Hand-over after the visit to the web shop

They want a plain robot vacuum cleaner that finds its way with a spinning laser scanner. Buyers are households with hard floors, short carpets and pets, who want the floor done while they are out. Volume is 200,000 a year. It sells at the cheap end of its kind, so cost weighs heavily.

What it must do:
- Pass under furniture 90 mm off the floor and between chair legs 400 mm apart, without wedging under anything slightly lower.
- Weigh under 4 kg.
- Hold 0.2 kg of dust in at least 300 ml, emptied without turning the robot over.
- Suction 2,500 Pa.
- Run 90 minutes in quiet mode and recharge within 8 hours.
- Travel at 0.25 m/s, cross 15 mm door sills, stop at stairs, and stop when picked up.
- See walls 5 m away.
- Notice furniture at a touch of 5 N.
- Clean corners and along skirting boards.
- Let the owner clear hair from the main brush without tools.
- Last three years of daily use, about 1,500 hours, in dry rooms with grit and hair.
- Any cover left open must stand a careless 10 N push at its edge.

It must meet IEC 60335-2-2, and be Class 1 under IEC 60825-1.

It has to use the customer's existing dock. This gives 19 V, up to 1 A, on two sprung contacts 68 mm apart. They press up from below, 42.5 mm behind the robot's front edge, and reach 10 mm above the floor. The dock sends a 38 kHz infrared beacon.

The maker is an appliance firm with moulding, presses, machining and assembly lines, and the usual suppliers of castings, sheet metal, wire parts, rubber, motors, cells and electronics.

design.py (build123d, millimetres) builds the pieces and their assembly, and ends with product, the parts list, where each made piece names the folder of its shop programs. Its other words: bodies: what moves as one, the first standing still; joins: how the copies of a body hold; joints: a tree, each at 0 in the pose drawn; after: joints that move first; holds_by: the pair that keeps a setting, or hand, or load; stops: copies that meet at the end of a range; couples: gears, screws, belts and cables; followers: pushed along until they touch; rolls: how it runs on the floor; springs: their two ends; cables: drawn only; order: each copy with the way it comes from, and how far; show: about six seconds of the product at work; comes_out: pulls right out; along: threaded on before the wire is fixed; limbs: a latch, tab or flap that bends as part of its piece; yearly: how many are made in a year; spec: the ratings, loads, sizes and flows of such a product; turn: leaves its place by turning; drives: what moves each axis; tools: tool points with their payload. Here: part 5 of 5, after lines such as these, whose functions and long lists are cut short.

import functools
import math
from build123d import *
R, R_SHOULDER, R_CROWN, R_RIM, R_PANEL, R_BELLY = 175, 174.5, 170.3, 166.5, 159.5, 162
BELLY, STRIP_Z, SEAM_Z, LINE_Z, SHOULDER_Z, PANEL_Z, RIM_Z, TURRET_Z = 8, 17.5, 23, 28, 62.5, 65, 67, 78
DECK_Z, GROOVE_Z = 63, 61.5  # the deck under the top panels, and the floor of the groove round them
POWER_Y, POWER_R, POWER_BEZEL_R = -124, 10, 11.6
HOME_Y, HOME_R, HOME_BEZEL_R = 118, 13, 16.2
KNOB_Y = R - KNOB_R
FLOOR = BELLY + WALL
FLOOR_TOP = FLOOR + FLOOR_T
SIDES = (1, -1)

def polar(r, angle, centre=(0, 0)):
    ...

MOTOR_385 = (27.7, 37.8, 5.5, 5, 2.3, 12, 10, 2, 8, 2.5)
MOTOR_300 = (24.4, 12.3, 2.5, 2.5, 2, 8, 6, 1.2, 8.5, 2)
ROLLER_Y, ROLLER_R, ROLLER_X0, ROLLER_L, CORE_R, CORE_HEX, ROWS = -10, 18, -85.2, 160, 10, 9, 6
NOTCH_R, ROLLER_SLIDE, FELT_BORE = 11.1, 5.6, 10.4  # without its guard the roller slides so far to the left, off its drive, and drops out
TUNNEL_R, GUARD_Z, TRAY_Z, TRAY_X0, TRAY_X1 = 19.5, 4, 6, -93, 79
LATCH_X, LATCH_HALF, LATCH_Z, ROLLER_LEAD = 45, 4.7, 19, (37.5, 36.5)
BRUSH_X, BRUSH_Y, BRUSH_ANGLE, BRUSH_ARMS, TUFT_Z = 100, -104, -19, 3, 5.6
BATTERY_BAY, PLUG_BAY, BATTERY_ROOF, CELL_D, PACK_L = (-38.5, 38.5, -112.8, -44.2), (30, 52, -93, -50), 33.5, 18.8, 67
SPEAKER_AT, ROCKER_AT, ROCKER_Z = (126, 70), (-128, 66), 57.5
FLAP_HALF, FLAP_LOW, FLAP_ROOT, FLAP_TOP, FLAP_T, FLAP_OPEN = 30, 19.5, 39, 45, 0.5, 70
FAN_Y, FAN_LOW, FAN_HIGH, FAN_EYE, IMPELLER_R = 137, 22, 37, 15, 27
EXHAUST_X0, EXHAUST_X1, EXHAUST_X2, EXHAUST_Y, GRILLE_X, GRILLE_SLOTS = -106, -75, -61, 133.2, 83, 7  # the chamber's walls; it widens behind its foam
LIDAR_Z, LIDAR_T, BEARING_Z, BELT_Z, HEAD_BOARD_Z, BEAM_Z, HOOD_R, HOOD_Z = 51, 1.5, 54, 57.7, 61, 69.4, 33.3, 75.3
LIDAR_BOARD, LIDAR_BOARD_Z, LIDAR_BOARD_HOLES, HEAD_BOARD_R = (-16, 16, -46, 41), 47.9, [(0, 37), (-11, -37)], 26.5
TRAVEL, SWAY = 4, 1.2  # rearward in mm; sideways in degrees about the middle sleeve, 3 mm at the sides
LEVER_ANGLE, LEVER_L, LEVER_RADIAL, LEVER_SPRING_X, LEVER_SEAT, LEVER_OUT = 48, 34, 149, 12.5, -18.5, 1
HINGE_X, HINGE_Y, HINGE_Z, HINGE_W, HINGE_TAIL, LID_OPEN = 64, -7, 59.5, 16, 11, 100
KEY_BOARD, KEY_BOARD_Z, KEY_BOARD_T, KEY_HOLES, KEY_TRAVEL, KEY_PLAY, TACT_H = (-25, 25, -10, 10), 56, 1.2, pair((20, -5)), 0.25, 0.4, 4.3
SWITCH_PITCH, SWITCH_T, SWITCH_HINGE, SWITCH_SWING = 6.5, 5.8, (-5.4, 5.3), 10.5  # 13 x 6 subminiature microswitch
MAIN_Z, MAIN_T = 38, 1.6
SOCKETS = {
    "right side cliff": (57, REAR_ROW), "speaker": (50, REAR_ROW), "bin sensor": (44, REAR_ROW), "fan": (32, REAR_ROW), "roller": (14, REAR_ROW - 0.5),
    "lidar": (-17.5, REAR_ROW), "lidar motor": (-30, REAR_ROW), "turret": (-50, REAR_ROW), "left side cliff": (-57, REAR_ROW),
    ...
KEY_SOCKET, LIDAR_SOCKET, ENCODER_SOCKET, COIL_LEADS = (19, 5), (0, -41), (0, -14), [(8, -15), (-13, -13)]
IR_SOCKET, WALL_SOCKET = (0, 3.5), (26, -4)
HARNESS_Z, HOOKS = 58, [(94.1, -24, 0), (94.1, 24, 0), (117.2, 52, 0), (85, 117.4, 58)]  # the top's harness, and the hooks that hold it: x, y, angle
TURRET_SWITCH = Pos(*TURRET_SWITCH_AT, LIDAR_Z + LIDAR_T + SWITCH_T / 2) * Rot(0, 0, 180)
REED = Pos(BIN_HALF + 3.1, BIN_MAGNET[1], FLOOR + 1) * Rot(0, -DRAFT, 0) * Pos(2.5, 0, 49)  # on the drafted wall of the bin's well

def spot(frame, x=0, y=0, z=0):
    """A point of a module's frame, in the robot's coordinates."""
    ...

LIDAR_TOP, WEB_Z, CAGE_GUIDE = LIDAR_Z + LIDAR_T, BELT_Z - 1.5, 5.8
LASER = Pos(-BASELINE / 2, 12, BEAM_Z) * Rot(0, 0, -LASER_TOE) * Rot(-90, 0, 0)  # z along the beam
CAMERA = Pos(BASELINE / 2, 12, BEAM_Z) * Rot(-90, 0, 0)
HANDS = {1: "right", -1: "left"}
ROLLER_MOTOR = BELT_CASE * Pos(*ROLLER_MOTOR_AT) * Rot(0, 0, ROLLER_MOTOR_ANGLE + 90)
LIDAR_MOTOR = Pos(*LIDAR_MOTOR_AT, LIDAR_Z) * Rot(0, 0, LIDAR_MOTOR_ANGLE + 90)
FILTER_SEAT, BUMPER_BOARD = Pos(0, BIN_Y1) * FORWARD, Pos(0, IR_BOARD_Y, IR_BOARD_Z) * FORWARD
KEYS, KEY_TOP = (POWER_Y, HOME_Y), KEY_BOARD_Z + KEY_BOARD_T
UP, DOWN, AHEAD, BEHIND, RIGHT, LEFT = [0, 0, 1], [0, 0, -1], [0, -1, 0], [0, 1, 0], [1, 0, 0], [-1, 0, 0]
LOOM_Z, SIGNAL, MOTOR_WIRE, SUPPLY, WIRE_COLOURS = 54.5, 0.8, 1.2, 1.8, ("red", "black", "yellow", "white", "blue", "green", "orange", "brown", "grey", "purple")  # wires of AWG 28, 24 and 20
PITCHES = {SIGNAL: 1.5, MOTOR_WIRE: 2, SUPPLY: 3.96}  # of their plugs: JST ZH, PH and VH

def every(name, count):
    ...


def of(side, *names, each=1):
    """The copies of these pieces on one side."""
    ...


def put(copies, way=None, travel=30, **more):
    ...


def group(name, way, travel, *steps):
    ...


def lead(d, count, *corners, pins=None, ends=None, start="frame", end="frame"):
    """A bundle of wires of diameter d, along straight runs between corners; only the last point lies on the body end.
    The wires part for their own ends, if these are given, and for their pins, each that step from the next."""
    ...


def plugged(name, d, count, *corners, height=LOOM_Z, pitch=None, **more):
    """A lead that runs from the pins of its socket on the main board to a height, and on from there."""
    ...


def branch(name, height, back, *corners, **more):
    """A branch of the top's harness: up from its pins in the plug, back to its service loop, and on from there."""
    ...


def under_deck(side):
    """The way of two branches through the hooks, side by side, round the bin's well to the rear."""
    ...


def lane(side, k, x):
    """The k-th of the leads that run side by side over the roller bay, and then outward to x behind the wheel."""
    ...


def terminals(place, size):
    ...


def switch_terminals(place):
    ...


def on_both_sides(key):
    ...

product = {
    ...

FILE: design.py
    # Rails. 14.4 V, 4.6 A at full load and 9.5 A at the peak: battery, 10 A fuse, rocker switch, and a MOSFET that the power key latches and the processor releases.
    # 19 V, 0.7 A: the dock, by the two pads and a 2 A fuse, to a charger chip that holds 0.6 A and 16.8 V by itself.
    # 5 V, 1.5 A: step-down converter, fed by battery or dock through two diodes. 3.3 V, 0.3 A: linear regulator. All are on the main board, and each lead has its keyed socket there.
    # 14.4 V: wheel motors, each on a DRV8871 bridge limited to 1.9 A, by the wheel lead, which also serves its encoder; roller motor (2 A, fused at 2.5 on a plug of 3 A) and side motors
    # (0.5 A, fused at 1) on low-side MOSFETs with free-wheel diodes and shunts that tell of a stall; fan (2.1 A, fused at 4 on two pairs of pins) with its own driver, a speed input and a tacho output.
    # 5 V: the mapping computer and the speaker's amplifier; switched off in standby: lidar motor (0.2 A) on a low-side MOSFET, and lidar board with its light barrier,
    # which feeds head board, laser and camera through the two coils while the head turns.
    # 3.3 V, switched off in standby: cliff sensors; wall sensors, obstacle sensors and the two docking receivers by the bumper's lead; the knob's receiver by the top's harness.
    # To the processor's inputs: keys and bump switches by the top's harness; bin sensor, turret switch and drop switches by leads of their own.
    # There is no brake and no stop button: the rocker switch cuts every drive, and the drop switches halt them when the robot is lifted.
    # Top and bumper have one plug each, side by side at the board's front edge, and slack enough to lift them 50 mm. The plugs are not drawn
    "cables": [
        *on_both_sides("cables"),
        *plugged("battery", SUPPLY, 3, (47, -60, 19.9), (2 * CELL_D, -54, FLOOR + CELL_D / 2), height=19),
        *lead(SUPPLY, 2, *[(x, SOCKETS["rocker"][1], MAIN_Z + MAIN_T + 4.3) for x in (SOCKETS["rocker"][0], -83.3)], (-83.3, -58, LOOM_Z + 1), *lane(-1, 1, 110)[1:], (ROCKER_AT[0], 44, 50), (ROCKER_AT[0], 52, 42.5),
              pins=Vector(BEHIND) * PITCHES[SUPPLY], ends=[(ROCKER_AT[0] + x, ROCKER_AT[1] - 2.4, 42.5) for x in (3.5, -3.5)]),  # from a side-entry plug
        *plugged("roller", MOTOR_WIRE, 2, (30, -46.5, 56.5), (42, -43, 48.4), (46, -34, 48.4), (46, 14, 48.4), (46, 26, LOOM_Z), (*ROLLER_LEAD, LOOM_Z), (*ROLLER_LEAD, 43), (33.5, 33, 39),
                 height=56.5, pitch=2.5, ends=terminals(ROLLER_MOTOR, MOTOR_385), end="tray"),
        *plugged("fan", MOTOR_WIRE, 6, *lane(1, 0, 112), (112, 105, LOOM_Z), (80, 112, 30), (56, 116, 19.6), (14.8, FAN_Y - 6, 19.6)),
        *plugged("bin sensor", SIGNAL, 2, *lane(1, 1, 113), spot(REED, 0, -17, -2), spot(REED, 0, -9, -2)),
        *plugged("speaker", SIGNAL, 2, *lane(1, 2, SPEAKER_AT[0]), (SPEAKER_AT[0], SPEAKER_AT[1] - 9, LOOM_Z), (SPEAKER_AT[0], SPEAKER_AT[1] - 9, FLOOR_TOP + 3.1)),
        *branch("home key", 50, -102, *under_deck(-1), (KEY_SOCKET[0], HOME_Y + 21, HARNESS_Z), (KEY_SOCKET[0], HOME_Y + KEY_SOCKET[1], KEY_TOP + SIGNAL)),
        *branch("dock receiver", 50, -104, *under_deck(1), (38, 140, HARNESS_Z), (0, KNOB_Y, LOOM_Z), (0, KNOB_Y, GROOVE_Z)),
        *branch("power key", 49, -84, (KEY_SOCKET[0], -84, KEY_TOP + SIGNAL), (KEY_SOCKET[0], POWER_Y + KEY_SOCKET[1], KEY_TOP + SIGNAL)),
        *plugged("bumper", SIGNAL, 10, (-10, -96, 51), (-21, -96, 51), (-19, -134, 47), (-6, -143, 46.5), *[spot(BUMPER_BOARD, *IR_SOCKET, z) for z in (-12, 0)], height=51, end="bumper"),
        *plugged("lidar", SIGNAL, 5, (*LIDAR_SOCKET, 57.5), (*LIDAR_SOCKET, LIDAR_BOARD_Z + 1), height=57.5),
        *plugged("lidar motor", SIGNAL, 2, (-44, -44, 48.5), (-47, 8, 48.5), (-64.5, 13, 48.5), (-64.5, 26, 48.5), (-64.5, 26, 35.5), height=53, ends=terminals(LIDAR_MOTOR, MOTOR_300)),
        *plugged("turret", SIGNAL, 2, *[spot(TURRET_SWITCH, x, y) for x, y in ((9.3, 10), (9.3, -12), (-2.5, -12))], height=LIDAR_TOP + SWITCH_T / 2, ends=switch_terminals(TURRET_SWITCH)),
        *lead(0.4, 2, (*COIL_LEADS[0], LIDAR_BOARD_Z + 1), (*COIL_LEADS[0], LIDAR_TOP + 0.8), (*polar(18, -45), LIDAR_TOP + 0.8)),
        *lead(0.4, 2, (*COIL_LEADS[1], WEB_Z), (*COIL_LEADS[1], HEAD_BOARD_Z), start="lidar", end="lidar"),
        *lead(0.6, 2, spot(LASER, 0, 0, -7), spot(LASER, 0, 0, -12), (*spot(LASER, 0, 0, -12)[:2], HEAD_BOARD_Z + 1), start="lidar", end="lidar"),
        *lead(0.6, 5, spot(CAMERA, 0, 0, -6.5), spot(CAMERA, 0, 0, -12), (*spot(CAMERA, 0, 0, -12)[:2], HEAD_BOARD_Z + 1), start="lidar", end="lidar"),
    ],
    "order": [
        put("Chassis-1"), put(every("Charging pad", 2), DOWN),
        *group("caster", DOWN, 35, put("Caster fork-1"), put("Caster stem-1", DOWN), *group("caster wheel", DOWN, 20, put("Caster roller-1"), put("Caster axle-1", RIGHT))),
        put("Caster clip-1", LEFT, 10),
        put(["Speaker-1", "Exhaust foam-1", "Rocker switch-1"], UP, 55), put("Bin sensor-1", RIGHT, 5),
        *on_both_sides("order"),
        *group("fan", UP, 55, put(["Fan-1", "Impeller-1"]), put(every("Fan mount", 3), UP), put(every("Fan spacer", 3), UP), put("Fan gasket-1", UP), put("Fan collar-1", LEFT)),
        put(every("Fan screw", 3), UP),
        *group("duct", UP, 50, put("Fan duct-1"), put("Filter gasket-1", AHEAD)),
        put(every("Duct screw", 2), UP),
        put("Main board-1", UP), put(every("Board screw", 4), UP),
        *group("lidar", UP, 35,
               put("Lidar base-1"), put(["Lidar motor-1", "Lidar motor shaft-1"], DOWN), put(every("Lidar motor screw", 2), UP), put(["Lidar pulley-1", "Power coil-1"], UP),
               put(["Turret switch-1", "Turret switch lever-1"], UP), put("Turret switch screw-1", UP),
               *group("lidar board", DOWN, 30, put("Lidar board-1"), put("Light barrier-1", UP)), put(every("Lidar board screw", 2), DOWN), put(["Lidar bearing inner-1", "Lidar bearing outer-1"], UP),
               *group("lidar head", UP, 20,
                      put("Lidar platter-1"), put("Power coil-2", DOWN), put("Head board-1", UP), put("Optics frame-1", UP), put(every("Optics screw", 2), UP), put(["Laser-1", "Camera-1"], UP),
                      put("Lidar hood-1", UP), put(every("Hood screw", 2), UP)),
               put("Lidar belt-1", in_place="wound")),  # it is stretched over the head and the pulley
        put(every("Lidar screw", 4), UP), put("Turret spring-1", UP), put("Turret cage-1", UP),
        *group("roller module", DOWN, 50,
               put("Roller tray-1"), put("Inlet gasket-1", BEHIND),
               *group("roller drive", RIGHT, 50,
                      put("Belt case-1"), put(["Pulley bearing inner-1", "Pulley bearing outer-1"], RIGHT), put("Gear pin-5", RIGHT),
                      *group("roller motor", LEFT, 20, put(["Roller motor-1", "Roller motor shaft-1"]), put("Drive pinion-3", RIGHT)),
                      put(every("Roller motor screw", 2), RIGHT), put("Belt cluster-1", RIGHT),
                      *group("roller pulley", RIGHT, 30, put("Roller pulley-1"), put("Timing belt-1", LEFT)), put("Belt cover-1", RIGHT), put("Belt cover screw-1", RIGHT)),
               put(every("Belt case screw", 2), RIGHT)),
        put(["Battery pad-1", *every("Cliff sensor", 4)], DOWN), put("Battery-1", DOWN),
        put("Bottom cover-1", DOWN), put(every("Cover screw", 8), DOWN),
        *group("bin", UP, 60,  # it really goes in last, through the open lid
               put("Bin-1"), put("Inlet flap-1", UP, 45),
               *group("filter", BEHIND, 20, put("Filter frame-1"), put("Filter seal-1", AHEAD), put("Filter mesh-1", BEHIND), put("Filter pleats-1", BEHIND)),
               *group("bin lid", UP, 20, put("Bin lid-1"), put(["Lid seal-1", "Bin magnet-1"], DOWN))),

        *group("top", UP, 60,  # its harness and the bumper's lead are plugged in at the front before it is lowered
               put("Upper housing-1"), put(["Power button-1", "Home button-1"], DOWN),
               *[step for k in (1, 2) for step in group(f"key {k}", DOWN, 20, put(f"Key board-{k}"), put([f"Key switch-{k}", f"Key plunger-{k}"], UP))],
               put(every("Key screw", 4), DOWN), put(["Light guide-1", "Lid magnet-1"], UP),
               *[put(of(side, "Bump switch", "Bump switch lever"), DOWN) for side in SIDES], put(every("Bump switch screw", 2), DOWN),
               *[step for side in SIDES for step in group(f"{HANDS[side]} lever", DOWN, 20, put(of(side, "Bump lever")), put(of(side, "Lever spring"), spot(Rot(0, 0, side * LEVER_ANGLE), 0, 1)))],
               put(every("Sleeve", 5)[3:], DOWN), put(every("Sleeve screw", 5)[3:], DOWN),
               *group("lid", UP, 30, put("Lid-1"), put([*every("Hinge arm", 2), "Lid magnet-2"], DOWN), put(["Ring half-2", "Home bezel-1"], UP)),
               *group("front panel", UP, 20, put("Front panel-1"), put(["Ring half-1", "Power bezel-1"], UP)),
               put(every("Panel screw", 6), DOWN),
               *group("knob", UP, 20, put("Knob-1"), put("Dock receiver-1", DOWN)),
               *group("bumper", AHEAD, 60,
                      put("Bumper-1"), put("Front window-1", AHEAD),
                      *group("bumper board", BEHIND, 30, put("Bumper board-1"), put("Beacon baffle-1", AHEAD)), put(every("Bumper board screw", 2), BEHIND),
                      *[step for side in SIDES for step in (put(of(side, "Oblong window"), [side, 0, 0]), put(of(side, "Wall sensor"), [-side, 0, 0]))]),
               put(every("Sleeve", 3), DOWN), put(every("Sleeve screw", 3), DOWN), put("Bumper strip-1", DOWN), put(every("Strip screw", 6), DOWN)),
        put(every("Column screw", 8), DOWN, 50),
        {"group": "roller", "steps": [
            put("Roller core-1"), put(every("Roller blade", 3) + every("Bristle strip", 3), RIGHT, 170), put("Drive cap-1", RIGHT), put("Roller rod-1", LEFT, 170), put("Idle cap-1", LEFT),
            put("Felt washer-1", LEFT), put("Felt washer-2", RIGHT),
            put(["Idle bearing inner-1", "Idle bearing outer-1"], LEFT), put("Bearing block-1", LEFT)]},
        put("@roller", path=[[-ROLLER_SLIDE, 0, 0], [0, 0, -40]]),  # as the user changes it
        *group("guard", DOWN, 30, put("Roller guard-1"), put("Scraper lip-1", DOWN)),
        *[step for side in SIDES for step in group(f"{HANDS[side]} side brush", DOWN, 20, put(of(side, "Tuft", each=BRUSH_ARMS)), put(of(side, "Side brush"), in_place="poured"))],  # they are overmoulded
        put(every("Brush screw", 2), DOWN),
    ],
    "show": [
        {"move": {"power button": KEY_TRAVEL}, "seconds": 0.2},
        {"move": {"power button": 0, "lidar": 360, "fan": 1800}, "light": True, "seconds": 0.5},
        {"move": {"roll": 240, "lidar": 2160, "fan": 9000, "roller": 3600, "right brush": 1080, "left brush": 1080}, "seconds": 2.2, "steady": True},
        {"move": {"bumper.slide": TRAVEL, "lidar": 2340, "right brush": 1200, "left brush": 1200}, "seconds": 0.3},
        {"move": {"roll": 120, "bumper.slide": 0, "lidar": 3240, "fan": 12600, "roller": 5400, "right brush": 1800, "left brush": 1800}, "seconds": 1.1, "steady": True},
        {"move": {"lid": LID_OPEN}, "seconds": 1},
        {"move": {"bin": 60}, "seconds": 0.8},
    ],
    "spec": {"size": [2 * R, 2 * R, TURRET_Z], "grams": 3200, "volts": 14.4, "watts": 50,
             "flows": [{"of": "air", "bar": 0.025, "in": [0, ROLLER_Y + TUNNEL_R + 6, 20], "out": [-GRILLE_X, 142, 44], "open": {"flap": FLAP_OPEN}}]},
}
